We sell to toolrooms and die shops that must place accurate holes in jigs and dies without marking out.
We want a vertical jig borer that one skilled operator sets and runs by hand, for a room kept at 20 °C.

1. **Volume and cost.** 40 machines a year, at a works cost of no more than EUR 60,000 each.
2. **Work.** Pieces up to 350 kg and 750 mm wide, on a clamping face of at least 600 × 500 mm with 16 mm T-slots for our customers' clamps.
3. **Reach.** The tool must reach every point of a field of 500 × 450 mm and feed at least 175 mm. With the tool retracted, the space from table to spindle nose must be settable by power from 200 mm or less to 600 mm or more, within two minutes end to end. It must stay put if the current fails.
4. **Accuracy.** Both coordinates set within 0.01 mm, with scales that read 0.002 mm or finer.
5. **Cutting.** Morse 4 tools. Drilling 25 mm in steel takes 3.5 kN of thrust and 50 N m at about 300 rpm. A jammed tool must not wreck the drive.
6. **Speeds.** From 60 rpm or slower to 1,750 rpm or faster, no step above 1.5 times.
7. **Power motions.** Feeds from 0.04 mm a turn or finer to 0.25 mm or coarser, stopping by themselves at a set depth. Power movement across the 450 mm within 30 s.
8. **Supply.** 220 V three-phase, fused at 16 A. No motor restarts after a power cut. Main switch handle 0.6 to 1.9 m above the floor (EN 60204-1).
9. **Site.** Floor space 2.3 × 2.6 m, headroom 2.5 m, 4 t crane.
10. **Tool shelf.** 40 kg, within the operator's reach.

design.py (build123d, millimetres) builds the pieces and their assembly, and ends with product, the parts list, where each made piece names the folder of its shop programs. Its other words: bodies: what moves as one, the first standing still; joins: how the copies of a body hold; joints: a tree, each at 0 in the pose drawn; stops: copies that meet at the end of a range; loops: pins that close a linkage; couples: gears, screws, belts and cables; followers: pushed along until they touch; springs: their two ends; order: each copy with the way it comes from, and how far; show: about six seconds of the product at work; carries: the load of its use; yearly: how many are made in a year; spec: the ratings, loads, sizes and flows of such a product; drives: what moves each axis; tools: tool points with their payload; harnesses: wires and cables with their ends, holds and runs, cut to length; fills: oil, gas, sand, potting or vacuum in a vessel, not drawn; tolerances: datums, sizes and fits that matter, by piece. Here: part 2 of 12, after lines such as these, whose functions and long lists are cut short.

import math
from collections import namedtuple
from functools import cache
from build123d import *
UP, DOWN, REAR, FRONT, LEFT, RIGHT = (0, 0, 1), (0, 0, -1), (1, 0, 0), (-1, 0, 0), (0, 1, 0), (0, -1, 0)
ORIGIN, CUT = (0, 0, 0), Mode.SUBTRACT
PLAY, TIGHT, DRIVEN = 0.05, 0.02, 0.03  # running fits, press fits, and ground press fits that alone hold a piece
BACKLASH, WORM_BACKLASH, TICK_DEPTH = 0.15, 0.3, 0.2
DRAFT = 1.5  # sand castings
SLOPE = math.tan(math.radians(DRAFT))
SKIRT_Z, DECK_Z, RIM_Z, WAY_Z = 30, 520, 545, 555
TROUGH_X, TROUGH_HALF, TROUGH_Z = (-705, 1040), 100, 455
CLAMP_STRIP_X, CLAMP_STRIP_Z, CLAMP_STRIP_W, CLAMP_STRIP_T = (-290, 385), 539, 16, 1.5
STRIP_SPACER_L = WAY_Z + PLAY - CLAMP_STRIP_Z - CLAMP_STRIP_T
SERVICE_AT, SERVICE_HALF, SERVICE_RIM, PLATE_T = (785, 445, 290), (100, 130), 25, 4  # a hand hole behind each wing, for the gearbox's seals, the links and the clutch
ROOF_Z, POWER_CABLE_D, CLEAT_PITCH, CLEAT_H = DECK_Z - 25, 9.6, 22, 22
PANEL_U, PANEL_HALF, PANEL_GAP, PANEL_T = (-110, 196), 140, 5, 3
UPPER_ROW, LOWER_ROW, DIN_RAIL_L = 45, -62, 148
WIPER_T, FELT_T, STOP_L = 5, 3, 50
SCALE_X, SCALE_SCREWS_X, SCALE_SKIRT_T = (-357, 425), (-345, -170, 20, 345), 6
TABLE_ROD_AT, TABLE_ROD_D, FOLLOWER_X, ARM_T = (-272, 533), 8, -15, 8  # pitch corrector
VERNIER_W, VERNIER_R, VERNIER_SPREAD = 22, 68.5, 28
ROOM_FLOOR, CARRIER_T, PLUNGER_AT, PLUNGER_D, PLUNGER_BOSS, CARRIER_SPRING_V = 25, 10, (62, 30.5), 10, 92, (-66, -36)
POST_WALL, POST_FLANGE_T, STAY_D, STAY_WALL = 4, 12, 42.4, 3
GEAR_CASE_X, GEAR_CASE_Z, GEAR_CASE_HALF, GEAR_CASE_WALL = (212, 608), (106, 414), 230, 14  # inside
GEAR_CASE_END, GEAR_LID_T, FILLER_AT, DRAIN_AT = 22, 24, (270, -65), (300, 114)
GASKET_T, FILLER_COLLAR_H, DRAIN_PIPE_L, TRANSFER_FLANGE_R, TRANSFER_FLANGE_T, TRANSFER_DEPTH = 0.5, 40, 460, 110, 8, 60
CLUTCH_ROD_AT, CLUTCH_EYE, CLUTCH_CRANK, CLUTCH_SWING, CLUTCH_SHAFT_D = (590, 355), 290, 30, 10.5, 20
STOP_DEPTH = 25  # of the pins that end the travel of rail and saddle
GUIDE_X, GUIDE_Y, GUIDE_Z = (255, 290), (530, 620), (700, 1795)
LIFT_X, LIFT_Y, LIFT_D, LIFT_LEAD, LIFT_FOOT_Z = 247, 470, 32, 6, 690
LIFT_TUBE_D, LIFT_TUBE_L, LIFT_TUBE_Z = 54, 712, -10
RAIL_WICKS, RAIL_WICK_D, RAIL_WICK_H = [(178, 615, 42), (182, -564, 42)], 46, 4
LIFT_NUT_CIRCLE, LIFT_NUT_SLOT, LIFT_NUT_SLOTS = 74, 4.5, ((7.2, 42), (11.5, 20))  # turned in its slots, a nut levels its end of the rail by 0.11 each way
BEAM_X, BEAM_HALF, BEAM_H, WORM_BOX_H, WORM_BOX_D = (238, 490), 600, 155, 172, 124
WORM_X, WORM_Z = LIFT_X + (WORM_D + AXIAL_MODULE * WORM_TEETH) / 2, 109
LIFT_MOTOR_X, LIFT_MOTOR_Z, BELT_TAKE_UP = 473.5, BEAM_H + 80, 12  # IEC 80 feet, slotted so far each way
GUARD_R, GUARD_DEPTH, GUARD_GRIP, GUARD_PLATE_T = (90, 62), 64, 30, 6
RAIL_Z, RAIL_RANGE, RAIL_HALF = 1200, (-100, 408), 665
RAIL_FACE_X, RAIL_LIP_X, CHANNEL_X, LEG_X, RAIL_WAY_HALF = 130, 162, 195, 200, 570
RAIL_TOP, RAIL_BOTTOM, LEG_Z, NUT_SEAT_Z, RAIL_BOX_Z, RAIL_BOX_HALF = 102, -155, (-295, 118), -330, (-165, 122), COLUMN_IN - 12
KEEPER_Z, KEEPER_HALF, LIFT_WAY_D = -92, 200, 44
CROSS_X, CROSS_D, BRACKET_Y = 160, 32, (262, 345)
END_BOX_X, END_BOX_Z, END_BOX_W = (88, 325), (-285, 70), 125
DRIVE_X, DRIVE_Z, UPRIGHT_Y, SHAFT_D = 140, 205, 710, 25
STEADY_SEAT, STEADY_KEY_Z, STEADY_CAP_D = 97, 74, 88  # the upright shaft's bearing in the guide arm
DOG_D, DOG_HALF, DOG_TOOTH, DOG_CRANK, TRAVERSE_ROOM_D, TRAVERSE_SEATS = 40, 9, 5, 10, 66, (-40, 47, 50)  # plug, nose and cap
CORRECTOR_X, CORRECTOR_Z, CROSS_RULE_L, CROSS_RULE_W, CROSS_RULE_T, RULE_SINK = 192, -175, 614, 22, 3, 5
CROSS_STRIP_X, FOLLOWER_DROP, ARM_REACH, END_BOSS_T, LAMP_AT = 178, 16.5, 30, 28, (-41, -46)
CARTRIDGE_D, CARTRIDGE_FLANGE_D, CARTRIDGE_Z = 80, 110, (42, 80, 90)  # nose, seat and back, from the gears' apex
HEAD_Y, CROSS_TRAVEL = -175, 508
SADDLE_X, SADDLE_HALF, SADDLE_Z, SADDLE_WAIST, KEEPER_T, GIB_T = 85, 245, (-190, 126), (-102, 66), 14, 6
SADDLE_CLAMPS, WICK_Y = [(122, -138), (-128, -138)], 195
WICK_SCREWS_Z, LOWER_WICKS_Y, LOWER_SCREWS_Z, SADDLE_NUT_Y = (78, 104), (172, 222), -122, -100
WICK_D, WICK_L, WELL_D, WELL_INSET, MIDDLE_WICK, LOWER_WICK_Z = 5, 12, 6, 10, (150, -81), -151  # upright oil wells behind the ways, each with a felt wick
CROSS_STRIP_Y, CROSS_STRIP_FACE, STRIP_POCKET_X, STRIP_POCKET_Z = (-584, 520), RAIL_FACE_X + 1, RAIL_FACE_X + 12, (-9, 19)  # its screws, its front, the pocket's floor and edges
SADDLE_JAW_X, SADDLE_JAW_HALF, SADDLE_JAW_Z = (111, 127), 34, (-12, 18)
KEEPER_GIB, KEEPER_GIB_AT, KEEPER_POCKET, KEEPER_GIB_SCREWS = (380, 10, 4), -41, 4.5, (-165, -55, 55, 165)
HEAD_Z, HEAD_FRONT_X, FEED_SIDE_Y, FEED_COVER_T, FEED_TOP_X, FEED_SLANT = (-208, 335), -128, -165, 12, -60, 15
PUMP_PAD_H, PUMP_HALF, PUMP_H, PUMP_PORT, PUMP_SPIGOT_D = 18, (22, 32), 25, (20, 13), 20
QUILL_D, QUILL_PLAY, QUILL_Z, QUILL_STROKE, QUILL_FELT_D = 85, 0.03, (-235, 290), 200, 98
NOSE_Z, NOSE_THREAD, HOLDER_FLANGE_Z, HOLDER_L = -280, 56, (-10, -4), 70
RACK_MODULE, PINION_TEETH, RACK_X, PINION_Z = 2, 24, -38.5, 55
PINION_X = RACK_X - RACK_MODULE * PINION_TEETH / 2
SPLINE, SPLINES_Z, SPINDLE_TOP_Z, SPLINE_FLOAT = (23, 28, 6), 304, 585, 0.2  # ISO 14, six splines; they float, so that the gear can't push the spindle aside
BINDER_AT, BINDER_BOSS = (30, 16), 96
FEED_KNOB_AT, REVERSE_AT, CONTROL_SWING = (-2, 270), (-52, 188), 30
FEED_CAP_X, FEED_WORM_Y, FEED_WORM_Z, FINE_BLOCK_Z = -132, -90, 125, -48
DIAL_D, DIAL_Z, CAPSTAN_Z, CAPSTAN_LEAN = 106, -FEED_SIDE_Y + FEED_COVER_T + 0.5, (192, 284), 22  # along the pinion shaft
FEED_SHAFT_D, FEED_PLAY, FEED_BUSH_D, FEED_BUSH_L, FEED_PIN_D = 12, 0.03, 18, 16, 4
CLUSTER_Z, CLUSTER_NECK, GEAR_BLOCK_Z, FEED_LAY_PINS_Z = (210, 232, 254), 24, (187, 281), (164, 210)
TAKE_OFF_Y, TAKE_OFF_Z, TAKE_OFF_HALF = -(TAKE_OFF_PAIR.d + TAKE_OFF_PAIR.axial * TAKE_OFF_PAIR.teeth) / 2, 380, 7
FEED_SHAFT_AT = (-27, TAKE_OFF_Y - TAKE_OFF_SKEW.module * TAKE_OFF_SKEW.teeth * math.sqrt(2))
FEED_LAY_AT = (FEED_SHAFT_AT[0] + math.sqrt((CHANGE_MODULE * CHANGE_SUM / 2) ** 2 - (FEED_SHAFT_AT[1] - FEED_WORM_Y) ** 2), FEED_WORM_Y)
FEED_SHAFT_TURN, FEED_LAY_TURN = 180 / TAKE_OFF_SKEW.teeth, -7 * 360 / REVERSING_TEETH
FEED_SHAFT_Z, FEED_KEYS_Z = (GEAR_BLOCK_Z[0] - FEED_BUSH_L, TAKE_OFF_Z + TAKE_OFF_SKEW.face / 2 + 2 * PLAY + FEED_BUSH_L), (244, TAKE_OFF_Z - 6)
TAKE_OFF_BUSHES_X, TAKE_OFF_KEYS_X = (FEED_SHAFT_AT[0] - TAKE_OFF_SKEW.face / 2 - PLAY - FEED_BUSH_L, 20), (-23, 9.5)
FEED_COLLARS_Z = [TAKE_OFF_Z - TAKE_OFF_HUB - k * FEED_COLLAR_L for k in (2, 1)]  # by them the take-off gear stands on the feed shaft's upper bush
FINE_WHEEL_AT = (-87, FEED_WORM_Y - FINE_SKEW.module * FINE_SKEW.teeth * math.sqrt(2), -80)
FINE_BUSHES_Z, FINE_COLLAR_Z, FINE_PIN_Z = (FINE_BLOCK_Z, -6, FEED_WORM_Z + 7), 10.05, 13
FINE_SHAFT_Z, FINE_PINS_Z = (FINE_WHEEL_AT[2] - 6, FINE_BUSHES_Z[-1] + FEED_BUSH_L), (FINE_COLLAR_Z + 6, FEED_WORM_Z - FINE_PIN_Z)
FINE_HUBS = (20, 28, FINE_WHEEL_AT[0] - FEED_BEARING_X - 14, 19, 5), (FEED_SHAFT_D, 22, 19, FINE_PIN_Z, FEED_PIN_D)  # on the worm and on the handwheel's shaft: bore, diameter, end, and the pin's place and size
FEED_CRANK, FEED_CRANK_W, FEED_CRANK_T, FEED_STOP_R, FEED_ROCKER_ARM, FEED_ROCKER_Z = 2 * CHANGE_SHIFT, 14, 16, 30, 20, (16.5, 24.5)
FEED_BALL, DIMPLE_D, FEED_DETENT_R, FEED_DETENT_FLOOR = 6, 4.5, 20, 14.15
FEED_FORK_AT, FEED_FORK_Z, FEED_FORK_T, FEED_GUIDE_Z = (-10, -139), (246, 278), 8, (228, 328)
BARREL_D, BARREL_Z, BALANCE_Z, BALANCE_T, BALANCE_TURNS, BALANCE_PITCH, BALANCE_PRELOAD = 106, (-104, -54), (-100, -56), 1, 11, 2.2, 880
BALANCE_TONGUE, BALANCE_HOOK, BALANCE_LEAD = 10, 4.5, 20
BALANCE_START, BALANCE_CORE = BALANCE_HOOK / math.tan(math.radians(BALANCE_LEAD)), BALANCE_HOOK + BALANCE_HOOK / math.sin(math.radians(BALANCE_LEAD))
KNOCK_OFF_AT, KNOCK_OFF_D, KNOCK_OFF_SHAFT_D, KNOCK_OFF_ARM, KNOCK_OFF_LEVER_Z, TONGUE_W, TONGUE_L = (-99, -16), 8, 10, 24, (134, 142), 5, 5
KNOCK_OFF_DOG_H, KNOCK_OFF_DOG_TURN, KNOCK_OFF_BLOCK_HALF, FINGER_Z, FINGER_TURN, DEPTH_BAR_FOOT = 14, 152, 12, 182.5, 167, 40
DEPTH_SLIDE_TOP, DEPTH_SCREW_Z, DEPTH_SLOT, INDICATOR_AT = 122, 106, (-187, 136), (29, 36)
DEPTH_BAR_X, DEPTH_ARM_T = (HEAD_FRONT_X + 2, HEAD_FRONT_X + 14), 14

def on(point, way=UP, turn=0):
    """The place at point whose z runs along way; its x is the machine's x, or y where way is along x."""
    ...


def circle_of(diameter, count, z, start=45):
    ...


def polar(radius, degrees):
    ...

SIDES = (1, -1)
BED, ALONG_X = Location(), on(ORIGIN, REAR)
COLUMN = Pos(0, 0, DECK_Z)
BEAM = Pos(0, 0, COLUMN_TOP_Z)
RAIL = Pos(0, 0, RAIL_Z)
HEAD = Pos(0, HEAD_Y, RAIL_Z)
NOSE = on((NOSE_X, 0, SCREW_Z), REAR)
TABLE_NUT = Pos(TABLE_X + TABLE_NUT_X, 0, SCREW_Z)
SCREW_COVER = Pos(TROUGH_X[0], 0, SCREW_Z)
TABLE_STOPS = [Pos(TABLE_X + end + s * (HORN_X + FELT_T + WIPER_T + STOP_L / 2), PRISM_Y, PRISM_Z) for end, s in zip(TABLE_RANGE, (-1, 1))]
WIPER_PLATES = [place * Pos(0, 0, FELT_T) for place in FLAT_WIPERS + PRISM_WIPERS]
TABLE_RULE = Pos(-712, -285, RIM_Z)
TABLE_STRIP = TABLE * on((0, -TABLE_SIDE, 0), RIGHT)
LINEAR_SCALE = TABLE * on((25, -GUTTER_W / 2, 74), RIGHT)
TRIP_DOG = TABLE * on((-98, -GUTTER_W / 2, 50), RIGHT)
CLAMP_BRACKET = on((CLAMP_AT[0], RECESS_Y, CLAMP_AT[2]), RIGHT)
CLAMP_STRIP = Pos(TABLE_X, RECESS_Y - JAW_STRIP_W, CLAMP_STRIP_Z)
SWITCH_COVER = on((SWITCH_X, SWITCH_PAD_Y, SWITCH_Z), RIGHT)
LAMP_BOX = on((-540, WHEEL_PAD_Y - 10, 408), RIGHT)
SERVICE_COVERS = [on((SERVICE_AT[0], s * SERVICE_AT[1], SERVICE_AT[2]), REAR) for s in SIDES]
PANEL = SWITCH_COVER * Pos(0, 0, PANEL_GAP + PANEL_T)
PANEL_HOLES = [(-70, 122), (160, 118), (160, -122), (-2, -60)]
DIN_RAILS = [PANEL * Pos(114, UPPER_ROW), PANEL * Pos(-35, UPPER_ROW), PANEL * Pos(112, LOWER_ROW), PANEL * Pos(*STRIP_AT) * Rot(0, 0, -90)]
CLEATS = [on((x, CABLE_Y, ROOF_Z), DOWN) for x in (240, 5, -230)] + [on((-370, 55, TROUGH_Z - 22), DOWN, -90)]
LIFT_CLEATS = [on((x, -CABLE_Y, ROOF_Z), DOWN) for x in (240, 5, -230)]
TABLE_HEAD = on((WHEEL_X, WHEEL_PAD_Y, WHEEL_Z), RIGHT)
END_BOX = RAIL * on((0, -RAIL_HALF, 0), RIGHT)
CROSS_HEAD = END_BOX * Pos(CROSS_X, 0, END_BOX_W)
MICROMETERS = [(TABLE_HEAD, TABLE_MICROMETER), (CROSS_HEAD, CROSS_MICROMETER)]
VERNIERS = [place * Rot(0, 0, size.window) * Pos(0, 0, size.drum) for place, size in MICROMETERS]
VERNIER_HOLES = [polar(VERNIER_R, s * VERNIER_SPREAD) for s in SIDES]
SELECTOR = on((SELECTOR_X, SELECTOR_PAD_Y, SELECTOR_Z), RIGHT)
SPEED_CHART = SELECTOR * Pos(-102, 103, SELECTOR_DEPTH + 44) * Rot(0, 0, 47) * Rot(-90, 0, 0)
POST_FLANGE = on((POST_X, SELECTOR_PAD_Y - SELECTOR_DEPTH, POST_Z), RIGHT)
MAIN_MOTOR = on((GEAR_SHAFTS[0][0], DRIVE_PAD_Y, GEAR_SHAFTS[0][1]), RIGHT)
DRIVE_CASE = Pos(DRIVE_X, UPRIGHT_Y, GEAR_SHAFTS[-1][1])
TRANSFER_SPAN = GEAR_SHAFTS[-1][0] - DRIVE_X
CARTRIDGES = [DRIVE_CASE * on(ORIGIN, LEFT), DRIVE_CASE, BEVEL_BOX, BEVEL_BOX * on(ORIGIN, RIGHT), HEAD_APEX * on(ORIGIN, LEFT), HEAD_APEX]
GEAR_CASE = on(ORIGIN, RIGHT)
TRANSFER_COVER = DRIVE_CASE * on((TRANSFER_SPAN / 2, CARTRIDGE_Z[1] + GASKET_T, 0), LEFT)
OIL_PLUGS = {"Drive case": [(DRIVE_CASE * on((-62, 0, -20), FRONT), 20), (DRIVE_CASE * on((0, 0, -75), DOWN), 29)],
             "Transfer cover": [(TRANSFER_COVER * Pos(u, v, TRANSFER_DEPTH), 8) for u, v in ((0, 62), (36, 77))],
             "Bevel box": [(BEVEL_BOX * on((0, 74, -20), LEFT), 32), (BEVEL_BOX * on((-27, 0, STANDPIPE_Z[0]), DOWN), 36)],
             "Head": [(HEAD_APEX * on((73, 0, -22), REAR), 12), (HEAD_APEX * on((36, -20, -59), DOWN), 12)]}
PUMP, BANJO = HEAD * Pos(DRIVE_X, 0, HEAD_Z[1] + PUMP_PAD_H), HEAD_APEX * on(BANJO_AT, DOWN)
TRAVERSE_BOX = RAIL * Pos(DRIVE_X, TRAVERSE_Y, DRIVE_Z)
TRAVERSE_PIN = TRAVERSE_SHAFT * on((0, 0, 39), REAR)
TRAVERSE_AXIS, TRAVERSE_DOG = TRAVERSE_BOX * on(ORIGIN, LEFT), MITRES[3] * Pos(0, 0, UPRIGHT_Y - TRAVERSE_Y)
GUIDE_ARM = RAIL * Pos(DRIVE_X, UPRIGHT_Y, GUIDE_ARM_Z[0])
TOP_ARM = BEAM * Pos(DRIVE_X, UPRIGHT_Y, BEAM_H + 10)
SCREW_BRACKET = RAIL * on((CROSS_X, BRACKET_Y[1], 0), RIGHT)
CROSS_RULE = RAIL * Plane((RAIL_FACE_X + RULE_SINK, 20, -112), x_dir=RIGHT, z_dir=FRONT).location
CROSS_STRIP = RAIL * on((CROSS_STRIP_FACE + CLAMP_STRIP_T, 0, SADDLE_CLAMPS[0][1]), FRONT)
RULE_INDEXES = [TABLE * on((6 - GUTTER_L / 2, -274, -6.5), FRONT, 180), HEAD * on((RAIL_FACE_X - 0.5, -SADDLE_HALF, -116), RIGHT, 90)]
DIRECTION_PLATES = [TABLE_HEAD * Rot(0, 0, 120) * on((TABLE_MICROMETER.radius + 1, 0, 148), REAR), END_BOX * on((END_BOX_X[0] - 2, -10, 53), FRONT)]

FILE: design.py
RAIL_KEEPERS = [RAIL * on((GUIDE_X[1], s * (GUIDE_Y[1] + 23), KEEPER_Z), REAR, turn) for s, turn in ((1, 0), (-1, 180))]
SADDLE_GIB, RAIL_GIB = Pos(0, KEEPER_GIB_AT), Pos(KEEPER_GIB_AT, 0) * Rot(0, 0, 90)
RAIL_CLAMP = RAIL * on((sum(GUIDE_X) / 2, -GUIDE_Y[1], 96), RIGHT, 137)
CORRECTOR_BRACKET = RAIL * Pos(CORRECTOR_X, ARM_T / 2 + 10.1, CORRECTOR_Z)
CROSS_ROD = RAIL * on((CORRECTOR_X, ARM_T / 2, CORRECTOR_Z), RIGHT, 90)
CROSS_ROD_L = ARM_T / 2 + RAIL_HALF + END_BOX_W - END_BOSS_T
CROSS_ARMS = [CROSS_ROD, CROSS_ROD * Pos(0, 0, CROSS_ROD_L - ARM_T) * Rot(0, 0, 90)]
SADDLE_STRIP = HEAD * on((CROSS_STRIP_X, 0, SADDLE_Z[0]), DOWN)
SPRING_PEG = CROSS_HEAD * Pos(0, -55, -2 * CARRIER_T)
CROSS_SPRING_SEAT = SPRING_PEG * on((4, 0, CARRIER_T / 2 - 0.25), REAR)
DRUM_LAMP = CROSS_HEAD * Pos(*LAMP_AT, -CARRIER_T)
RAIL_OILERS = [*(RAIL * on((LEG_X - 4, s * LIFT_Y, -232), FRONT) for s in SIDES), SCREW_BRACKET * on((-26, 0, (BRACKET_Y[1] - BRACKET_Y[0]) / 2), FRONT), TRAVERSE_PIN * Pos(0, 0, 40)]
SADDLE_OILERS = [HEAD * Pos((RAIL_FACE_X + RAIL_LIP_X) / 2, s * 140, SADDLE_Z[1]) for s in SIDES]
Well = namedtuple("Well", "way y z mouth")  # the x of the way, the outlet on it, and the z of the well's mouth
UPPER_WELLS = [Well(RAIL_FACE_X, s * y, z, SADDLE_Z[1]) for s in SIDES for y, z in ((WICK_Y, WICK_SCREWS_Z[0]), MIDDLE_WICK)]
LOWER_WELLS = [Well(RAIL_FACE_X, s * y, LOWER_WICK_Z, SADDLE_Z[0]) for s in SIDES for y in LOWER_WICKS_Y]  # filled at the lower wick screws; their oil runs on to the gib
NUT_WELL = Well(RAIL_FACE_X, SADDLE_NUT_Y, 0, SADDLE_Z[1])
RAIL_WELLS = [Well(GUIDE_X[0] + PLAY, y, z, LEG_Z[1]) for _, y, z in RAIL_WICKS]
WELL_OILERS = [frame * Pos(w.way - WELL_INSET, w.y, w.mouth) for frame, wells in ((HEAD, [*UPPER_WELLS, NUT_WELL]), (RAIL, RAIL_WELLS)) for w in wells]
WELL_PLUGS = [HEAD * Pos(w.way - WELL_INSET, w.y, w.mouth) for w in LOWER_WELLS]
RAIL_STOPS = [RAIL * on((GUIDE_X[1] - STOP_DEPTH, s * 600, KEEPER_Z + end + e * (KEEPER_HALF + 6)), REAR) for s in SIDES for end, e in zip(RAIL_RANGE, (-1, 1))]
SADDLE_STOPS = [RAIL * Pos((RAIL_FACE_X + RAIL_LIP_X) / 2, s * (CROSS_TRAVEL / 2 + SADDLE_HALF + 1), RAIL_TOP - STOP_DEPTH) for s in SIDES]
WICKS = [frame * on(w[:3], FRONT) for frame, wells in ((HEAD, UPPER_WELLS + LOWER_WELLS), (RAIL, RAIL_WELLS)) for w in wells]
LIFT_NUTS = [RAIL * Pos(LIFT_X, s * LIFT_Y, NUT_SEAT_Z) for s in SIDES]
LIFT_HEADS = [BEAM * Pos(LIFT_X, s * LIFT_Y, WORM_Z) for s in SIDES]
WORM_SHAFT = BEAM * on((WORM_X, 0, WORM_Z), RIGHT)
BELT_DRIVE = WORM_SHAFT * Pos(0, 0, BEAM_HALF)
BELT_SPAN = (LIFT_MOTOR_X - WORM_X, LIFT_MOTOR_Z - WORM_Z)
LIFT_MOTOR = BELT_DRIVE * Pos(*BELT_SPAN)
LAMP = BEAM * Pos(345, 195, 0)
PINION = HEAD * on((PINION_X, 0, PINION_Z), RIGHT)
CAPSTAN_ARMS = [PINION * Pos(0, 0, 257) * Rot(0, 0, turn - CAPSTAN_LEAN) for turn in (90, 270)]
NUT_KEEPER = PINION * on((0, -17.5, CAPSTAN_Z[1] - 5), RIGHT)
SPRING_CAP = PINION * on((0, 0, BARREL_Z[0]), DOWN)
SPRING_ANCHOR = PINION * Pos(*polar(BALANCE_CORE + BALANCE_PITCH * BALANCE_TURNS + BALANCE_HOOK, BALANCE_LEAD), BALANCE_Z[0])
QUILL_KEY = HEAD * on((SADDLE_X - 16, 0, PINION_Z), REAR)
HEAD_DOWELS = [HEAD * on((SADDLE_X + 18, y, z), FRONT) for y, z in ((122, 50), (-76, -76))]
COVER_DOWELS = [HEAD * Pos(108, s * 68, HEAD_Z[1] - 11) for s in SIDES]
HEAD_OILERS = [HEAD * Pos(FINE_WHEEL_AT[0] - 47, FINE_WHEEL_AT[1], 21.5) * Rot(0, -45, 0), HEAD * Pos(0, -92, HEAD_Z[1] + 91.5) * Rot(30, 0, 0)]
FEED_COVER = HEAD * on((0, FEED_SIDE_Y, 0), RIGHT)
FEED_CHART = HEAD * Pos(FEED_TOP_X, -114, HEAD_Z[1]) * Rot(0, FEED_SLANT, 0) * on((-3, 0, -82), FRONT, 180)
FEED_WORM_CAP = HEAD * on((FEED_CAP_X, FEED_WORM_Y, FEED_WORM_Z), FRONT)
TAKE_OFF_WORM, TAKE_OFF = HEAD * on((0, 0, TAKE_OFF_Z), UP, 90), HEAD * on((0, TAKE_OFF_Y, TAKE_OFF_Z), REAR)
FEED_SHAFT, FEED_LAY = HEAD * on((*FEED_SHAFT_AT, 0), UP, FEED_SHAFT_TURN), HEAD * on((*FEED_LAY_AT, 0), UP, FEED_LAY_TURN)
FEED_WORM, FINE_SHAFT = HEAD * on((0, FEED_WORM_Y, FEED_WORM_Z), REAR, 90), HEAD * on((*FINE_WHEEL_AT[:2], 0), UP, -90)
FEED_DOG = FEED_WORM * Pos(0, 0, FEED_LAY_AT[0])
FEED_REVERSING_GEARS = [HEAD * on((*FEED_LAY_AT, FEED_WORM_Z), way, FEED_LAY_TURN) for way in (FRONT, REAR)]
FEED_BUSHES = [place * Pos(0, 0, z) for place, stations in ((FEED_SHAFT, (FEED_SHAFT_Z[0], FEED_COLLARS_Z[0] - PLAY - FEED_BUSH_L)), (FEED_LAY, (FEED_SHAFT_Z[0], GEAR_BLOCK_Z[1])), (FINE_SHAFT, FINE_BUSHES_Z),
                                                            (FEED_SHAFT, [FEED_SHAFT_Z[1] - FEED_BUSH_L]), (TAKE_OFF, TAKE_OFF_BUSHES_X)) for z in stations]
FEED_PINS = [place * on((-11, 0, z), REAR) for place, stations in ((FEED_LAY, FEED_LAY_PINS_Z), (FINE_SHAFT, FINE_PINS_Z)) for z in stations]
FEED_WORM_PIN = FEED_WORM * on((-15, 0, FINE_WHEEL_AT[0] - FINE_HUBS[0][3]), REAR)
FEED_ROCKER_AT = (FEED_LAY_AT[0], FEED_WORM_Z + FEED_ROCKER_ARM)
FEED_ROCKER_SPAN, FEED_ROCKER_LEAN = math.dist(FEED_ROCKER_AT, REVERSE_AT), math.degrees(math.atan2(REVERSE_AT[1] - FEED_ROCKER_AT[1], FEED_ROCKER_AT[0] - REVERSE_AT[0]))
FEED_CRANKS = [FEED_COVER * on((*FEED_KNOB_AT, 0), DOWN, 180), FEED_COVER * on((*REVERSE_AT, 0), DOWN, FEED_ROCKER_LEAN)]
FEED_ROCKER = FEED_COVER * on((*FEED_ROCKER_AT, 0), DOWN, FEED_ROCKER_LEAN + 180)
FEED_DETENTS = [crank * Pos(FEED_DETENT_R, 0) for crank in FEED_CRANKS]
FEED_STOP_PINS = [crank * Pos(*polar(FEED_STOP_R, s * (CONTROL_SWING + math.degrees(math.asin((FEED_CRANK_W / 2 + 2) / FEED_STOP_R)))), -8) for crank in FEED_CRANKS for s in SIDES]
FEED_CRANK_PINS = [crank * Pos(FEED_CRANK, 0, FEED_ROCKER_Z[1] - 20) for crank in FEED_CRANKS]
FEED_GUIDE = HEAD * Pos(*FEED_FORK_AT, FEED_GUIDE_Z[0])
KNOCK_OFF_ROD = HEAD * Pos(*KNOCK_OFF_AT)
KNOCK_OFF_DOG_Z = DEPTH_BAR_FOOT - QUILL_STROKE - KNOCK_OFF_DOG_H - PLAY
KNOCK_OFF_DOG = KNOCK_OFF_ROD * on((0, 0, KNOCK_OFF_DOG_Z), UP, KNOCK_OFF_DOG_TURN)
KNOCK_OFF_PIN = HEAD * on((REVERSE_AT[0] - KNOCK_OFF_ARM, FEED_SIDE_Y + KNOCK_OFF_LEVER_Z[0], REVERSE_AT[1]), LEFT)
KNOCK_OFF_FINGER = Rot(0, 0, FINGER_TURN) * on((-4, 0, FINGER_Z), REAR)
KNOCK_OFF_END = Rot(0, 0, FINGER_TURN) * on((-5, 0, KNOCK_OFF_DOG_Z - 2 - PLAY), REAR)  # the dog can't be set past the stroke's end
KNOCK_OFF_PEG = on((sum(DEPTH_BAR_X) / 2, 2, FINGER_Z - 4.5 - 2 * PLAY), RIGHT)
DOG_FINGER = FEED_COVER * on((FEED_LAY_AT[0], FEED_WORM_Z, -FEED_ROCKER_Z[1]), DOWN)
BINDER_AXIS = on((BINDER_AT[0], 0, BINDER_AT[1]), RIGHT)
BINDER_SEAT = HEAD * BINDER_AXIS * on((0, 0, 56), UP, -100)
SADDLE_CLAMP_SEATS = [HEAD * on((CROSS_STRIP_FACE, y, z), FRONT, 110) for y, z in SADDLE_CLAMPS]
SADDLE_JAWS = [HEAD * Pos(0, y, z) for y, z in SADDLE_CLAMPS]
DEPTH_CLAMP_ARM, SADDLE_CLAMP_ARM, BINDER_ARM = [(0, 0, 27), (52, 0, 30)], [(0, 0, 98), (72, 0, 108)], [(0, 0, 140), (112, 0, 146)]
DEPTH_GUIDE = HEAD * on((HEAD_FRONT_X, 0, 0), FRONT, 180)
INDICATOR, DEPTH_STOP = DEPTH_GUIDE * on((0, *INDICATOR_AT), LEFT), DEPTH_GUIDE * Pos(0, HEAD_Z[0])
DEPTH_CLAMP, DEPTH_ANVIL, DEPTH_STOP_PIN = DEPTH_STOP * Rot(0, 0, -115), DEPTH_STOP * on((0, 18, INDICATOR_AT[1]), LEFT), DEPTH_GUIDE * Pos(0, DEPTH_SLOT[0] + 2, -2)


# ---------------------------------------------------------------- screws

PITCH = {3: 0.5, 4: 0.7, 5: 0.8, 6: 1, 8: 1.25, 10: 1.5, 12: 1.75, 16: 2}
CLEARANCE = {3: 3.4, 4: 4.5, 5: 5.5, 6: 6.6, 8: 9, 10: 11, 12: 13.5, 16: 17.5}
CAP_HEAD = {3: (5.5, 2.5), 4: (7, 3), 5: (8.5, 4), 6: (10, 5), 8: (13, 6), 10: (16, 8), 12: (18, 10), 16: (24, 14)}  # across, key
BUTTON_HEAD = {3: (5.7, 2), 4: (7.6, 2.5), 5: (9.5, 3), 6: (10.5, 4), 8: (14, 5)}
CAP, BUTTON = "ISO4762", "ISO7380"
Screws = namedtuple("Screws", "standard d length grip sink places kind")


def screws(standard, d, length, grip, frames, points, way=UP, sink=0):
    """A set of like screws. points lie under the heads, in each of frames; way points to the heads; sink is the depth of the counterbore."""
    frames = frames if isinstance(frames, list) else [frames]
    return Screws(standard, d, length, grip, sink, [frame * on(point, way) for frame in frames for point in points], f"{'Cap' if standard == CAP else 'Button'} screw M{d}x{length}")


TRANSFER_HOLES = [(s * (u + TRANSFER_SPAN / 2), v) for s in SIDES for u, v in (polar(TRANSFER_FLANGE_R - 8, angle) for angle in (-90, -30, 30, 90))] + [(0, s * (TRANSFER_FLANGE_R - 8)) for s in SIDES]
LID_HOLES = [(x, z) for x in (GEAR_CASE_X[0] - 7, GEAR_CASE_X[1] + 7) for z in (150, 260, 370)] + [(x, GEAR_CASE_Z[0] - 7) for x in range(250, 571, 80)]
SCREWS = {
    "Column screw": screws(CAP, 16, 55, 27, COLUMN, [(x, s * y, 27) for s in SIDES for x, y in ((232, 584), (450, 608), (660, 605), (232, 412), (480, 408), (700, 410))], sink=60),
    "Beam screw": screws(CAP, 16, 55, 28, BEAM, [(x, s * y, 28) for s in SIDES for x, y in ((348, 548), (362, 462), (450, 548), (450, 462))], sink=150),
    "Table nut screw": screws(CAP, 10, 30, 15, TABLE_NUT, [(a * 30, b * 52, 35) for a in SIDES for b in SIDES], DOWN, sink=5),
    "Nose cover screw": screws(CAP, 8, 25, 6, NOSE, circle_of(118, 4, -6), DOWN, sink=10),
    "Screw cover screw": screws(BUTTON, 5, 12, 2, SCREW_COVER, [(10, 0, 54), (26, 0, 54)]),
    "Table stop screw": screws(CAP, 10, 30, 9, TABLE_STOPS, [(-12, 0, 9), (12, 0, 9)], sink=12),
    "Wiper screw": screws(BUTTON, 6, 16, 2 + FELT_T, WIPER_PLATES, [(-42, 20, 2), (42, 20, 2)], sink=4),
    "Table rule screw": screws(BUTTON, 3, 8, 3, TABLE_RULE, [(20 + 120 * k, 28, 3) for k in range(6)]),
    "Table strip screw": screws(BUTTON, 4, 8, 3, TABLE_STRIP, [(-360 + 144 * k, 36, 3) for k in range(6)]),
    "Linear scale screw": screws(CAP, 4, 16, 8, LINEAR_SCALE, [(x, 0, 8) for x in SCALE_SCREWS_X], sink=3),
    "Trip dog screw": screws(CAP, 5, 16, 9, TRIP_DOG, [(0, 0, 9)], sink=12),
    "Clamp bracket screw": screws(CAP, 8, 25, 10, CLAMP_BRACKET, [(-42, -28, 10), (-36, 10, 10), (42, -28, 10)]),
    "Adjusting lug screw": screws(CAP, 5, 16, 4, CLAMP_BRACKET, [(-48, 29, 6), (-48, 41, 6)], DOWN, sink=7),
    "Clamp strip screw": screws(CAP, 6, 25, WAY_Z - CLAMP_STRIP_Z, CLAMP_STRIP, [(x, 0, 0) for x in CLAMP_STRIP_X], DOWN),
    "Trip arm screw": screws(CAP, 6, 35, 22, CLAMP_BRACKET, [(2, 38, 70), (26, 38, 70)], sink=52),
    "Reader screw": screws(CAP, 4, 16, 9, CLAMP_BRACKET, [(-14, 112, 65), (56, 112, 65)], sink=5),
    "Reader adjusting screw": screws(CAP, 8, 50, 21, CLAMP_BRACKET, [(-74, 69, 52)], FRONT),
    "Switch cover screw": screws(CAP, 8, 50, 34, SWITCH_COVER, [(20, 126, 34), (20, -122, 34)], sink=80),
    "Lamp box screw": screws(CAP, 5, 16, 7, LAMP_BOX, [(-26, -48, 7), (26, 48, 7)], sink=35),
    "Service cover screw": screws(BUTTON, 6, 16, PLATE_T, SERVICE_COVERS, [(a * (SERVICE_HALF[0] - 15), b * (SERVICE_HALF[1] - 15), PLATE_T) for a in SIDES for b in SIDES]),
    "Panel screw": screws(BUTTON, 6, 16, PANEL_GAP + PANEL_T, PANEL, [(*hole, 0) for hole in PANEL_HOLES]),

    "DIN rail screw": screws(BUTTON, 4, 8, 1, [rail * Pos(s * (DIN_RAIL_L / 2 - 12), 0) for rail in DIN_RAILS for s in SIDES], [(0, 0, 1)]),
    "Cleat screw": screws(CAP, 6, 35, CLEAT_H, CLEATS + LIFT_CLEATS, [(0, 0, CLEAT_H)]),
    "Table housing screw": screws(CAP, 10, 30, 14, TABLE_HEAD, circle_of(120, 4, 14), sink=11),
    "Cross housing screw": screws(CAP, 6, 25, 12, CROSS_HEAD, [(*polar(84, angle), -12) for angle in (-120, -55, 22)], DOWN, sink=END_BOX_W - 12),
    "Drum cover screw": screws(CAP, 5, 16, 6, [place * Pos(0, 0, size.length) for place, size in MICROMETERS], circle_of(167, 3, 6, 105), sink=6),
    "Vernier screw": screws(CAP, 4, 16, 8, VERNIERS, [(*hole, 8 - VERNIER_W) for hole in VERNIER_HOLES], sink=VERNIER_W - 8),
    "Selector screw": screws(CAP, 10, 30, 14, SELECTOR, [(u, v, 14) for u, v in ((-172, -78), (160, -78), (135, 140), (62, 175))], sink=68),
    "Post screw": screws(CAP, 10, 30, POST_FLANGE_T, POST_FLANGE, [(a * 62, b * 32, POST_FLANGE_T) for a in SIDES for b in SIDES]),
    "Speed chart screw": screws(BUTTON, 3, 8, 2, SPEED_CHART, [(a * 70, b * 31, 2) for a in SIDES for b in SIDES]),
    "Main motor screw": screws(CAP, 12, 40, 14, MAIN_MOTOR, circle_of(215, 4, -14), DOWN),  # IEC 100 B5
    "Drive case screw": screws(CAP, 12, 140, 120, DRIVE_CASE, [(x, 65, s * 52) for x in (105, 200) for s in SIDES], LEFT, sink=16),
    "Transfer cover screw": screws(CAP, 6, 20, TRANSFER_FLANGE_T + GASKET_T, TRANSFER_COVER, [(*hole, TRANSFER_FLANGE_T) for hole in TRANSFER_HOLES]),
    "Cartridge screw": screws(CAP, 6, 20, 10, [CARTRIDGES[0], CARTRIDGES[5]], circle_of(95, 4, CARTRIDGE_Z[2])),
    "Cartridge cap screw": screws(CAP, 6, 25, 15, CARTRIDGES[1:5], circle_of(95, 4, CARTRIDGE_Z[2] + 5), sink=60),
    "Rail keeper screw": screws(CAP, 12, 40, 22, RAIL_KEEPERS, [(0, v, 22) for v in (-160, -55, 55, 160)]),
    "Lift nut screw": screws(CAP, 6, 35, 22, LIFT_NUTS, circle_of(LIFT_NUT_CIRCLE, 4, -22), DOWN, sink=22),
    "Worm box cap screw": screws(CAP, 6, 20, 8, LIFT_HEADS, circle_of(104, 3, WORM_BOX_H - WORM_Z + 8, 60), sink=16),
    "Guard plate screw": screws(BUTTON, 6, 16, GUARD_PLATE_T, BELT_DRIVE, [(-26, -26, GUARD_PLATE_T), (26, 22, GUARD_PLATE_T), (100, 15, GUARD_PLATE_T)]),
    "Belt guard screw": screws(CAP, 6, 35, GUARD_GRIP, BELT_DRIVE, [(u, v, GUARD_PLATE_T + GUARD_GRIP) for u, v in ((82, 42), (116, 92))], sink=37),
    "Lift motor screw": screws(CAP, 8, 25, 10, LIFT_MOTOR, [(s * 62.5, -70, z) for s in SIDES for z in (-50, -150)], LEFT),  # IEC 80 feet
    "Top arm screw": screws(CAP, 10, 30, 14, TOP_ARM, [(180, -45, 14), (186, -85, 14), (128, -118, 14)], sink=50),
    "Lamp screw": screws(CAP, 5, 16, 5, LAMP, [(0, s * 150, -5) for s in SIDES], DOWN, sink=27),
    "Bevel box screw": screws(CAP, 12, 40, 20, RAIL, [(x, RAIL_HALF + 20, z) for x, z in ((232, 85), (232, -10), (215, -100))], LEFT, sink=60),
    "Guide arm screw": screws(CAP, 10, 30, 14, RAIL, [(LEG_X - 14, 552, z) for z in (-228, -280)], FRONT, sink=34),
    "End box screw": screws(CAP, 10, 30, 13, END_BOX, [(u, v, 13) for u, v in ((272, -125), (228, -262), (272, 42))], sink=115),
    "Traverse box screw": screws(CAP, 8, 25, 11, RAIL, [(x, y, LEG_Z[1] + 11) for x, y in ((215, -612), (215, -650), (178, -599))], sink=15),
    "Screw bracket screw": screws(CAP, 10, 30, 15, RAIL, [(CHANNEL_X - 15, sum(BRACKET_Y) / 2 + a * 21, b * 42) for a in SIDES for b in SIDES], FRONT),
    "Cross rule screw": screws(BUTTON, 3, 8, CROSS_RULE_T, CROSS_RULE, [(6 + 200 * k, 15, CROSS_RULE_T) for k in range(4)]),
    "Cross strip screw": screws(CAP, 6, 25, CLAMP_STRIP_T + STRIP_SPACER_L, CROSS_STRIP, [(y, 0, CLAMP_STRIP_T) for y in CROSS_STRIP_Y]),
    "Index screw": screws(BUTTON, 3, 8, 3, RULE_INDEXES, [(s * 5, 17, 3) for s in SIDES], sink=2),
    "Direction plate screw": screws(BUTTON, 3, 8, 2, DIRECTION_PLATES, [(a * 30, b * 11, 2) for a in SIDES for b in SIDES]),
    "Wick screw": screws(BUTTON, 6, 16, 0, HEAD, [(SADDLE_X - 6, s * WICK_Y, z) for s in SIDES for z in WICK_SCREWS_Z], FRONT),
    "Lower wick screw": screws(BUTTON, 6, 16, 0, HEAD, [(SADDLE_X, s * y, LOWER_SCREWS_Z) for s in SIDES for y in LOWER_WICKS_Y], FRONT),
    "Rail wick screw": screws(BUTTON, 6, 16, 0, RAIL, [(x - RAIL_WICK_H, y, z) for x, y, z in RAIL_WICKS], FRONT),
    "Corrector bracket screw": screws(CAP, 6, 20, 10, CORRECTOR_BRACKET, [(x, 0, 35) for x in (22, 44)], DOWN),
    "Saddle keeper screw": screws(CAP, 8, 25, 9, HEAD, [(RAIL_LIP_X + 9, y, z) for z in (SADDLE_Z[1] - 12, SADDLE_Z[0] + 12) for y in (-210, -70, 70, 210)], REAR, sink=6),
    "Saddle nut screw": screws(CAP, 8, 50, 33, HEAD, [(RAIL_FACE_X - 33, SADDLE_NUT_Y + a * 28, b * 27) for a in SIDES for b in SIDES], FRONT, sink=14),
    "Head screw": screws(CAP, 12, 40, 20, HEAD, [(SADDLE_X - 20, y, z) for y, z in ((130, 98), (100, -50), (74, -168), (-76, -168), (-76, -122), (-120, 90))], FRONT, sink=14),
    "Head cover screw": screws(CAP, 6, 20, 7, HEAD, [(x, y, HEAD_Z[1] + 7) for x, y in ((-46, 80), (-106, 28), (-106, -28), (-68, -62), (88, 66), (88, -66))], sink=40),
    "Feed cover screw": screws(CAP, 6, 20, 5, FEED_COVER, [(u, v, 5) for u, v in ((-48, 320), (104, 320), (109, 165), (65, -3), (-22, -3), (-100, 144))], sink=8),
    "Oil pump screw": screws(CAP, 6, 35, PUMP_H, PUMP, [(-10, s * 22, PUMP_H) for s in SIDES]),
    "Spring cap screw": screws(CAP, 5, 16, 4, PINION, circle_of(120, 3, BARREL_Z[0] - 4, 60), DOWN, sink=8),
    "Feed worm cap screw": screws(BUTTON, 4, 8, 3, FEED_WORM_CAP, circle_of(56, 4, 3), sink=4),
    "Feed chart screw": screws(BUTTON, 3, 8, 2, FEED_CHART, [(a * 32, b * 44, 2) for a in SIDES for b in SIDES]),
    "Depth guide screw": screws(BUTTON, 5, 12, 5, DEPTH_GUIDE, [(s * 26, v, 5) for s in SIDES for v in (318, 157, -13, -180)], sink=4),
    "Traverse cap screw": screws(CAP, 5, 16, 6, TRAVERSE_BOX, circle_of(58, 2, 56, 90), sink=7),
    "Traverse nose screw": screws(CAP, 4, 16, 8, TRAVERSE_AXIS, circle_of(77, 3, TRAVERSE_SEATS[1] + 8, 90), sink=10),
    "Vernier lever screw": screws(CAP, 5, 16, ARM_T, CROSS_HEAD, circle_of(47, 2, -END_BOSS_T - PLAY - ARM_T, 90), DOWN),
    "Saddle strip screw": screws(BUTTON, 4, 8, 3, SADDLE_STRIP, [(-22, y, 3) for y in (-175, -35, 35, 175)]),
    "Gear case screw": screws(CAP, 12, 40, 20, BED, [(x, s * 70, TROUGH_Z - 50) for x in (184, 636) for s in SIDES], DOWN),
    "Gear case lid screw": screws(CAP, 8, 25, 11 + GASKET_T, GEAR_CASE, [(*hole, -GEAR_CASE_HALF - 11) for hole in LID_HOLES], DOWN, sink=14),
    "Lid top screw": screws(CAP, 6, 35, GEAR_LID_T + GASKET_T, GEAR_CASE, [(x, GEAR_CASE_Z[1] + 5.5, -GEAR_CASE_HALF - GEAR_LID_T) for x in (300, 410, 520)], DOWN),
    "Steady cap screw": screws(CAP, 4, 16, 4, GUIDE_ARM, circle_of(78, 3, STEADY_SEAT + 4, 90), sink=4),
    "Saddle jaw screw": screws(CAP, 5, 16, 7, SADDLE_JAWS, [(SADDLE_JAW_X[0] + 7, s * 27, 0) for s in SIDES], REAR, sink=10),
    "Quill key screw": screws(CAP, 6, 20, 6, QUILL_KEY, [(s * 20, 0, 6) for s in SIDES]),
    "Depth arm screw": screws(CAP, 4, 16, 8, HEAD, circle_of(73, 4, QUILL_Z[1] + 8), sink=DEPTH_ARM_T - 8),
    "Depth bar screw": screws(CAP, 5, 16, 8, HEAD, [(sum(DEPTH_BAR_X) / 2, 0, QUILL_Z[1] + 8)], sink=DEPTH_ARM_T - 8),
    "Depth slide screw": screws(CAP, 5, 16, 6.9, DEPTH_GUIDE, [(0, DEPTH_SCREW_Z, 9)], sink=6),
}


# ---------------------------------------------------------------- features
# Each of these adds to, or cuts from, the part that is being built.

def outline(points, plane=Plane.XY):
    """A face through corners (u, v) or (u, v, radius)."""
    corners = []
    for k, point in enumerate(points):
        here, radius = Vector(point[:2]), point[2] if len(point) > 2 else 0
        a, b = ((Vector(points[j % len(points)][:2]) - here).normalized() for j in (k - 1, k + 1))
        half = math.radians(a.get_angle(b)) / 2
        corners.append([here + a * radius / math.tan(half), here + (a + b).normalized() * radius * (1 / math.sin(half) - 1), here + b * radius / math.tan(half)] if radius else [here])
    edges = []
    for k, corner in enumerate(corners):
        if (corner[0] - corners[k - 1][-1]).length > 1e-6:
            edges.append(Edge.make_line(corners[k - 1][-1], corner[0]))
        if len(corner) > 1:
            edges.append(Edge.make_three_point_arc(*corner))
    return plane * Face(Wire(edges))


def oblong(us, vs, radius=0):
    return [(us[0], vs[0], radius), (us[1], vs[0], radius), (us[1], vs[1], radius), (us[0], vs[1], radius)]


def both(half):
    return -half, half


def mirrored(half):
    """The whole of an outline that is symmetric about v."""
    return half + [(-u, *rest) for u, *rest in half[::-1]]


def across(axis, at):
    """The plane across an axis; u and v are y and z, x and z, or x and y."""
    return {"x": Plane.YZ.offset(at), "y": Plane.XZ.offset(-at), "z": Plane.XY.offset(at)}[axis]


def prism(axis, points, start, end, edge=0, mode=Mode.ADD, place=BED, draft=0):
    """An outline extruded along an axis; edge rounds the rim of its end."""
    way = Vector({"x": REAR, "y": LEFT, "z": UP}[axis]) * (end - start)
    face = outline(points, across(axis, start))
    with BuildPart() as feature:
        extrude(face if face.normal_at().dot(way) > 0 else -face, amount=way.length, dir=way.normalized(), taper=draft)
        if edge:
            fillet(feature.faces().sort_by(Axis(ORIGIN, way))[-1].edges(), edge)
    add(place * feature.part, mode=mode)


def drawn(axis, points, start, parting, end, edge=0):
    """A prism of a sand casting, with draft both ways from the parting."""
    for limit in (start, end):
        prism(axis, points, parting, limit, edge, draft=DRAFT)


def ridged(us, vs, radius):
    """An oblong with draft both ways from u = 0."""
    side = lambda v, s: [(us[0], v - s * us[0] * SLOPE, radius), (0, v), (us[1], v + s * us[1] * SLOPE, radius)]
    return side(vs[0], 1) + side(vs[1], -1)[::-1]


def block(xs, ys, zs, edge=0, mode=Mode.ADD, place=BED):
    """A box between limits; edge rounds all its edges."""
    with BuildPart() as feature:
        with Locations((sum(xs) / 2, sum(ys) / 2, sum(zs) / 2)):
            Box(*(abs(b - a) for a, b in (xs, ys, zs)))
        if edge:
            fillet(feature.edges(), edge)
    add(place * feature.part, mode=mode)


def turned(points, place=BED, mode=Mode.ADD):
    """A half section (r, z) revolved about the z of place."""
    with BuildPart() as feature:
        revolve(outline(points, Plane.XZ), Axis.Z)
    add(place * feature.part, mode=mode)


def boss(diameter, start, end, place=BED, edge=0, mode=Mode.ADD):
    turned([(0, start), (diameter / 2, start), (diameter / 2, end, edge), (0, end)], place, mode)


def bore(diameter, start, end, place=BED):
    boss(diameter, start, end, place, mode=CUT)


def stepped(start, steps, place=BED, lead=0.8, mode=Mode.ADD, blind=0):
    """A shaft along z through steps (diameter, end), chamfered at both ends; as a cut, a stepped bore with lead-ins, blind at its start (-1) or end (1)."""
    points, z = [], start
    for diameter, end in steps:
        points += [(diameter / 2, z), (diameter / 2, end)]
        z = end
    (r0, _), (r1, _), side = points[0], points[-1], lead if mode == CUT else -lead
    first = points[:1] if blind < 0 else [(r0 + side, start), (r0, start + lead)]
    last = points[-1:] if blind > 0 else [(r1, z - lead), (r1 + side, z)]
    turned([(0, start), *first, *points[1:-1], *last, (0, z)], place, mode)


def lofted(axis, sections, ruled=False, mode=Mode.ADD, place=BED):
    """A body through outlines (station, points) along an axis."""
    add(place * Solid.make_loft([outline(points, across(axis, at)).outer_wire() for at, points in sections], ruled), mode=mode)


def bent_rod(diameter, points, radius, wall=0):
    with BuildPart() as feature:
        with BuildLine() as path:
            FilletPolyline(*points, radius=radius)
        with BuildSketch(Plane(points[0], z_dir=Vector(points[1]) - Vector(points[0]))):
            Circle(diameter / 2)
            if wall:
                Circle(diameter / 2 - wall, mode=CUT)
        sweep(path=path.line)
    add(feature.part)


def ball(diameter, centre):
    add(Pos(centre) * Solid.make_sphere(diameter / 2))


def hexagon(flats, start, end):
    with BuildSketch(Plane.XY.offset(start)) as section:
        RegularPolygon(flats / 2, 6, major_radius=False)
    extrude(section.sketch, amount=end - start)


def toward(start, end):
    """The place at end whose z runs on from start."""
    return Plane(end, z_dir=Vector(end) - Vector(start)).location


def belt_outline(span, radii):
    """The outline round two circles, one at the origin and one at span."""
    heading, lean = math.degrees(math.atan2(span[1], span[0])), math.degrees(math.asin((radii[0] - radii[1]) / math.hypot(*span)))
    points = []
    for (u, v), radius, middle, wrap in (((0, 0), radii[0], heading + 180, 180 + 2 * lean), (span, radii[1], heading, 180 - 2 * lean)):
        for side in (-1, 1):
            du, dv = polar(radius / math.cos(math.radians(wrap / 4)), middle + side * wrap / 4)
            points.append((u + du, v + dv, radius))
    return points


def ticks(places, lengths, tip=0):
    """Engraved vees: each starts at its place, runs along that place's y and sinks against its z."""
    vee = outline([(0, -TICK_DEPTH, tip), (2 * TICK_DEPTH, TICK_DEPTH), (-2 * TICK_DEPTH, TICK_DEPTH)], Plane.XZ)
    add([place * Solid.extrude(vee, (0, length, 0)) for place, length in zip(places, lengths)], mode=CUT)


def round_ticks(diameter, z, angles, lengths):
    ticks([Rot(0, 0, angle) * on((diameter / 2, 0, z), REAR) for angle in angles], lengths, 0.12)


def graduation(count, short, long):
    return [long if k % 10 == 0 else (short + long) / 2 if k % 5 == 0 else short for k in range(count)]


def holes_for(name, frame, section):
    with BuildPart() as hole:
        turned(section)
    add([frame.inverse() * place * hole.part for place in SCREWS[name].places], mode=CUT)


def through(name, frame=BED):
    """Clearance holes and counterbores for a set of screws, in the piece that stands at frame."""
    s = SCREWS[name]
    r, seat = CLEARANCE[s.d] / 2, math.ceil((CAP_HEAD if s.standard == CAP else BUTTON_HEAD)[s.d][0] * 1.08) / 2
    holes_for(name, frame, [(0, -s.grip - 0.5), (r, -s.grip - 0.5), *([(r, 0), (seat, 0), (seat, s.sink), (0, s.sink)] if s.sink else [(r, 0.5), (0, 0.5)])])


def tapped(name, frame=BED):
    """Tapped holes for a set of screws: the thread runs two pitches past the tip, the core hole two more."""
    s = SCREWS[name]
    r, pitch = s.d / 2, PITCH[s.d]
    end = -s.length - 2 * pitch
    holes_for(name, frame, [(0, end - 2 * pitch), (r - pitch / 2, end - 2 * pitch), (r - pitch / 2, end), (r, end), (r, 0.5 - s.grip), (0, 0.5 - s.grip)])


def hub_screw(shaft_d, z, turn=0):
    """The place of an M6 x 8 set screw whose tip bears on a shaft along z."""
    return Rot(0, 0, turn) * on((shaft_d / 2 + 8, 0, z), REAR)


COLLAR_SCREW, CUP_SCREW, TUBE_SCREW = hub_screw(CLUTCH_SHAFT_D - PLAY, 7, -90), hub_screw(28, 30, 180), hub_screw(42, 12)
LIFT_TUBE_SCREW = hub_screw(LIFT_TUBE_D, -28)  # keeps the tube from working loose
KNOB_SCREW, LEVER_SCREW, FINE_WHEEL_SCREW, STAR_SCREW, STEM_SCREW = hub_screw(12, 11), hub_screw(12, 8, 180), hub_screw(FEED_SHAFT_D - FEED_PLAY, 18), hub_screw(16, 5), hub_screw(8, 0, -90)
CAPSTAN_SCREW, DOG_SCREW = hub_screw(SHAFT_D - PLAY, 257, 180), hub_screw(KNOCK_OFF_D - PLAY, KNOCK_OFF_DOG_H / 2)
TOOL_SCREW = on((20.2, 0, 24 - HOLDER_L), REAR)  # DIN 1835 B: M14 on the flat of a shank of 16, 48 long


def set_screw_hole(place, reach):
    turned([(0, -11), (3, -11), (3, 2), (3.3, 2), (3.3, reach), (0, reach)], place, CUT)


def plug_hole(place, wall):  # M10 x 1
    turned([(0, -wall), *([(4.5, -wall), (4.5, -10), (5, -10)] if wall > 12 else [(5, -wall)]), (5, 0), (8, 0), (8, 3), (0, 3)], place, CUT)


def plug_holes(name, frame):
    for place, wall in OIL_PLUGS[name]:
        plug_hole(frame.inverse() * place, wall)


def oil_wells(wells, frame, *plugs, drill_point=0):
    """Each with its outlet to the way; the holes of the screws that plug them are drilled on into them."""
    for way, y, z, mouth in wells:
        depth, seat = (mouth - z + 6, 10) if mouth > z else (LOWER_SCREWS_Z - mouth + 6, 21)
        turned([(0, -depth), (WELL_D / 2, -depth), (WELL_D / 2, -seat - drill_point), (3.8, -seat), (4, -seat), (4, 0), (0, 0)], on((way - WELL_INSET, y, mouth), UP if mouth > z else DOWN), CUT)
        bore(WICK_D, 0, WELL_INSET + WELL_D, on((way, y, z), FRONT))
    for place in (frame.inverse() * place for name in plugs for place in SCREWS[name].places):
        bore(WICK_D, place.position.X - wells[0].way + WELL_INSET, 0, place)


def cross_hole(diameter, z=0, way=REAR, reach=40):
    bore(diameter, -reach, reach, on((0, 0, z), way))


def circlip_end(z):
    """The last steps of a shaft of 25 whose hub ends at z: DIN 471."""
    return [(SHAFT_D, z), (23.9, z + 1.3), (SHAFT_D, z + 3.5)]


def knob_end(z):
    """The last steps of a lever whose ball knob seats at z."""
    return [(6.2, z + 2.5), (8, z + 12)]


def key_size(diameter):
    """DIN 6885: width, height, depth in the shaft and in the hub."""
    return (4, 4, 2.5, 1.8) if diameter <= 12 else (6, 6, 3.5, 2.8) if diameter <= 22 else (8, 7, 4, 3.3)


def keyseat(diameter, middle, length, play=-TIGHT, turn=0, like=None):
    """In a shaft along z, on its +x side; like: a thinner shaft whose key it takes."""
    width, _, depth, _ = key_size(like or diameter)
    prism("x", oblong(both((width + play) / 2), (middle - length / 2, middle + length / 2), (width + play) / 2), diameter / 2 - depth, diameter / 2 + 1, mode=CUT, place=Rot(0, 0, turn))


def keyed_bore(diameter, start, end, fit=-TIGHT, slide=0, like=None):
    width, _, _, depth = key_size(like or diameter)
    stepped(start, [(diameter + fit, end)], lead=0.5, mode=CUT)
    block((0, diameter / 2 + depth), both((width + slide) / 2), (start, end), mode=CUT)


def splines(start, end, play=0, flanks=0, mode=Mode.ADD):
    """Six straight splines along z; play comes off the shaft, and flanks more off their width."""
    root, tip, width = SPLINE[0] - play, SPLINE[1] - play, SPLINE[2] - play - flanks
    with BuildSketch(Plane.XY.offset(start)) as section:
        for angle in (0, 60, 120):
            Rectangle(tip + 2, width, rotation=angle)
        Circle(tip / 2, mode=Mode.INTERSECT)
        Circle(root / 2)
    extrude(section.sketch, amount=end - start, mode=mode)


def flank(module, count, helix=0, backlash=BACKLASH):
    """Radii and half angles of an involute tooth of 20 degrees, from root to tip."""
    slant = math.cos(math.radians(helix))
    pitch, pressure = module * count / 2 / slant, math.atan(math.tan(math.radians(20)) / slant)
    base, root, tip = pitch * math.cos(pressure), pitch - 1.25 * module, pitch + module
    involute = lambda angle: math.tan(angle) - angle
    half = lambda r: (math.pi / 2 / count - backlash / 4 / pitch + involute(pressure) - involute(math.acos(min(base / r, 1))))
    foot = max(base, root)
    return [(r, math.degrees(half(r))) for r in ([root] if foot > root + 0.1 else []) + [foot, (foot + tip) / 2, tip]]


def toothed(count, side, point):
    """A closed wire of teeth; point(radius, tooth's angle, angle from the tooth's middle) gives each corner. One tooth is centred on +x."""
    edges = []
    for k in range(count):
        angle, after = 360 * k / count, 360 * (k + 1) / count
        rise, fall = [point(r, angle, -half) for r, half in side], [point(r, angle, half) for r, half in side[::-1]]
        edges += [Edge.make_line(*rise[:2])] * (len(side) > 3) + [Edge.make_three_point_arc(*rise[-3:]), Edge.make_three_point_arc(rise[-1], point(side[-1][0], angle, 0), fall[0]), Edge.make_three_point_arc(*fall[:3])]
        edges += [Edge.make_line(*fall[-2:])] * (len(side) > 3) + [Edge.make_line(fall[-1], point(side[0][0], after, -side[0][1]))]
    return Wire(edges)


def gear(module, count, start, end, helix=0, turn=0, backlash=BACKLASH):
    """A spur or helical gear (+ is right-handed); half way along, one tooth is centred on turn."""
    twist = math.degrees((end - start) * 2 * math.sin(math.radians(helix)) / (module * count))
    face = Face(toothed(count, flank(module, count, helix, backlash), lambda r, angle, off: Vector(*polar(r, angle + off + turn - twist / 2), start)))
    if helix:
        add(Solid.extrude_linear_with_rotation(face, (0, 0, start), (0, 0, end - start), twist))
    else:
        extrude(face, amount=end - start, dir=UP)


def worm_wheel(module, count, starts, worm_d, middle, plain, throated, turn=0):
    """The wheel of a right-handed worm of that axial module. From its middle to the face at throated it wraps the worm, and bears along a line; toward the face at plain it slides into mesh."""
    pitch, rise, hob = module * count / 2, module * starts / 2, worm_d / 2 + 1.25 * module
    span, way = pitch + worm_d / 2, math.copysign(1, throated - middle)

    def section(z):
        off = way * max(way * (z - middle), 0)
        crest, twist = math.sqrt(hob ** 2 - off ** 2), math.degrees((z - middle - off) * rise / (worm_d / 2) / pitch)

        def gap(r, side):
            """The angle to which the hob sweeps a gap at that radius."""
            angles = []
            for k in range(41):
                y = span - r + (crest - span + r) * (k / 40) ** 2
                thread = rise * math.atan2(off, y) + side * (math.pi * module / 4 - (math.hypot(y, off) - worm_d / 2) * math.tan(math.radians(20)))
                angles += [math.degrees(math.atan2(x, span - y) - (x - thread) / pitch) for x in both(math.sqrt(abs(r ** 2 - (span - y) ** 2)))]
            return side * max(side * angle for angle in angles)

        gaps = {r: (gap(r, -1), gap(r, 1)) for r in (span - crest + 2.25 * module * k / 2 for k in range(3))}
        side = [(r, 180 / count - (high - low) / 2) for r, (low, high) in gaps.items()]
        return toothed(count, side, lambda r, angle, aside: Vector(*polar(r, angle + aside + sum(gaps[r]) / 2 + twist + turn), z))

    with BuildPart() as feature:
        add(Solid.make_loft([section(plain + (throated - plain) * k / 6) for k in range(7)]))
        boss(wheel_rim(module, count), plain - way, throated + way, Rot(0, 0, turn + 180 / count), mode=Mode.INTERSECT)
    add(feature.part)


def wheel_rim(module, count):
    return round(module * (count + 3))
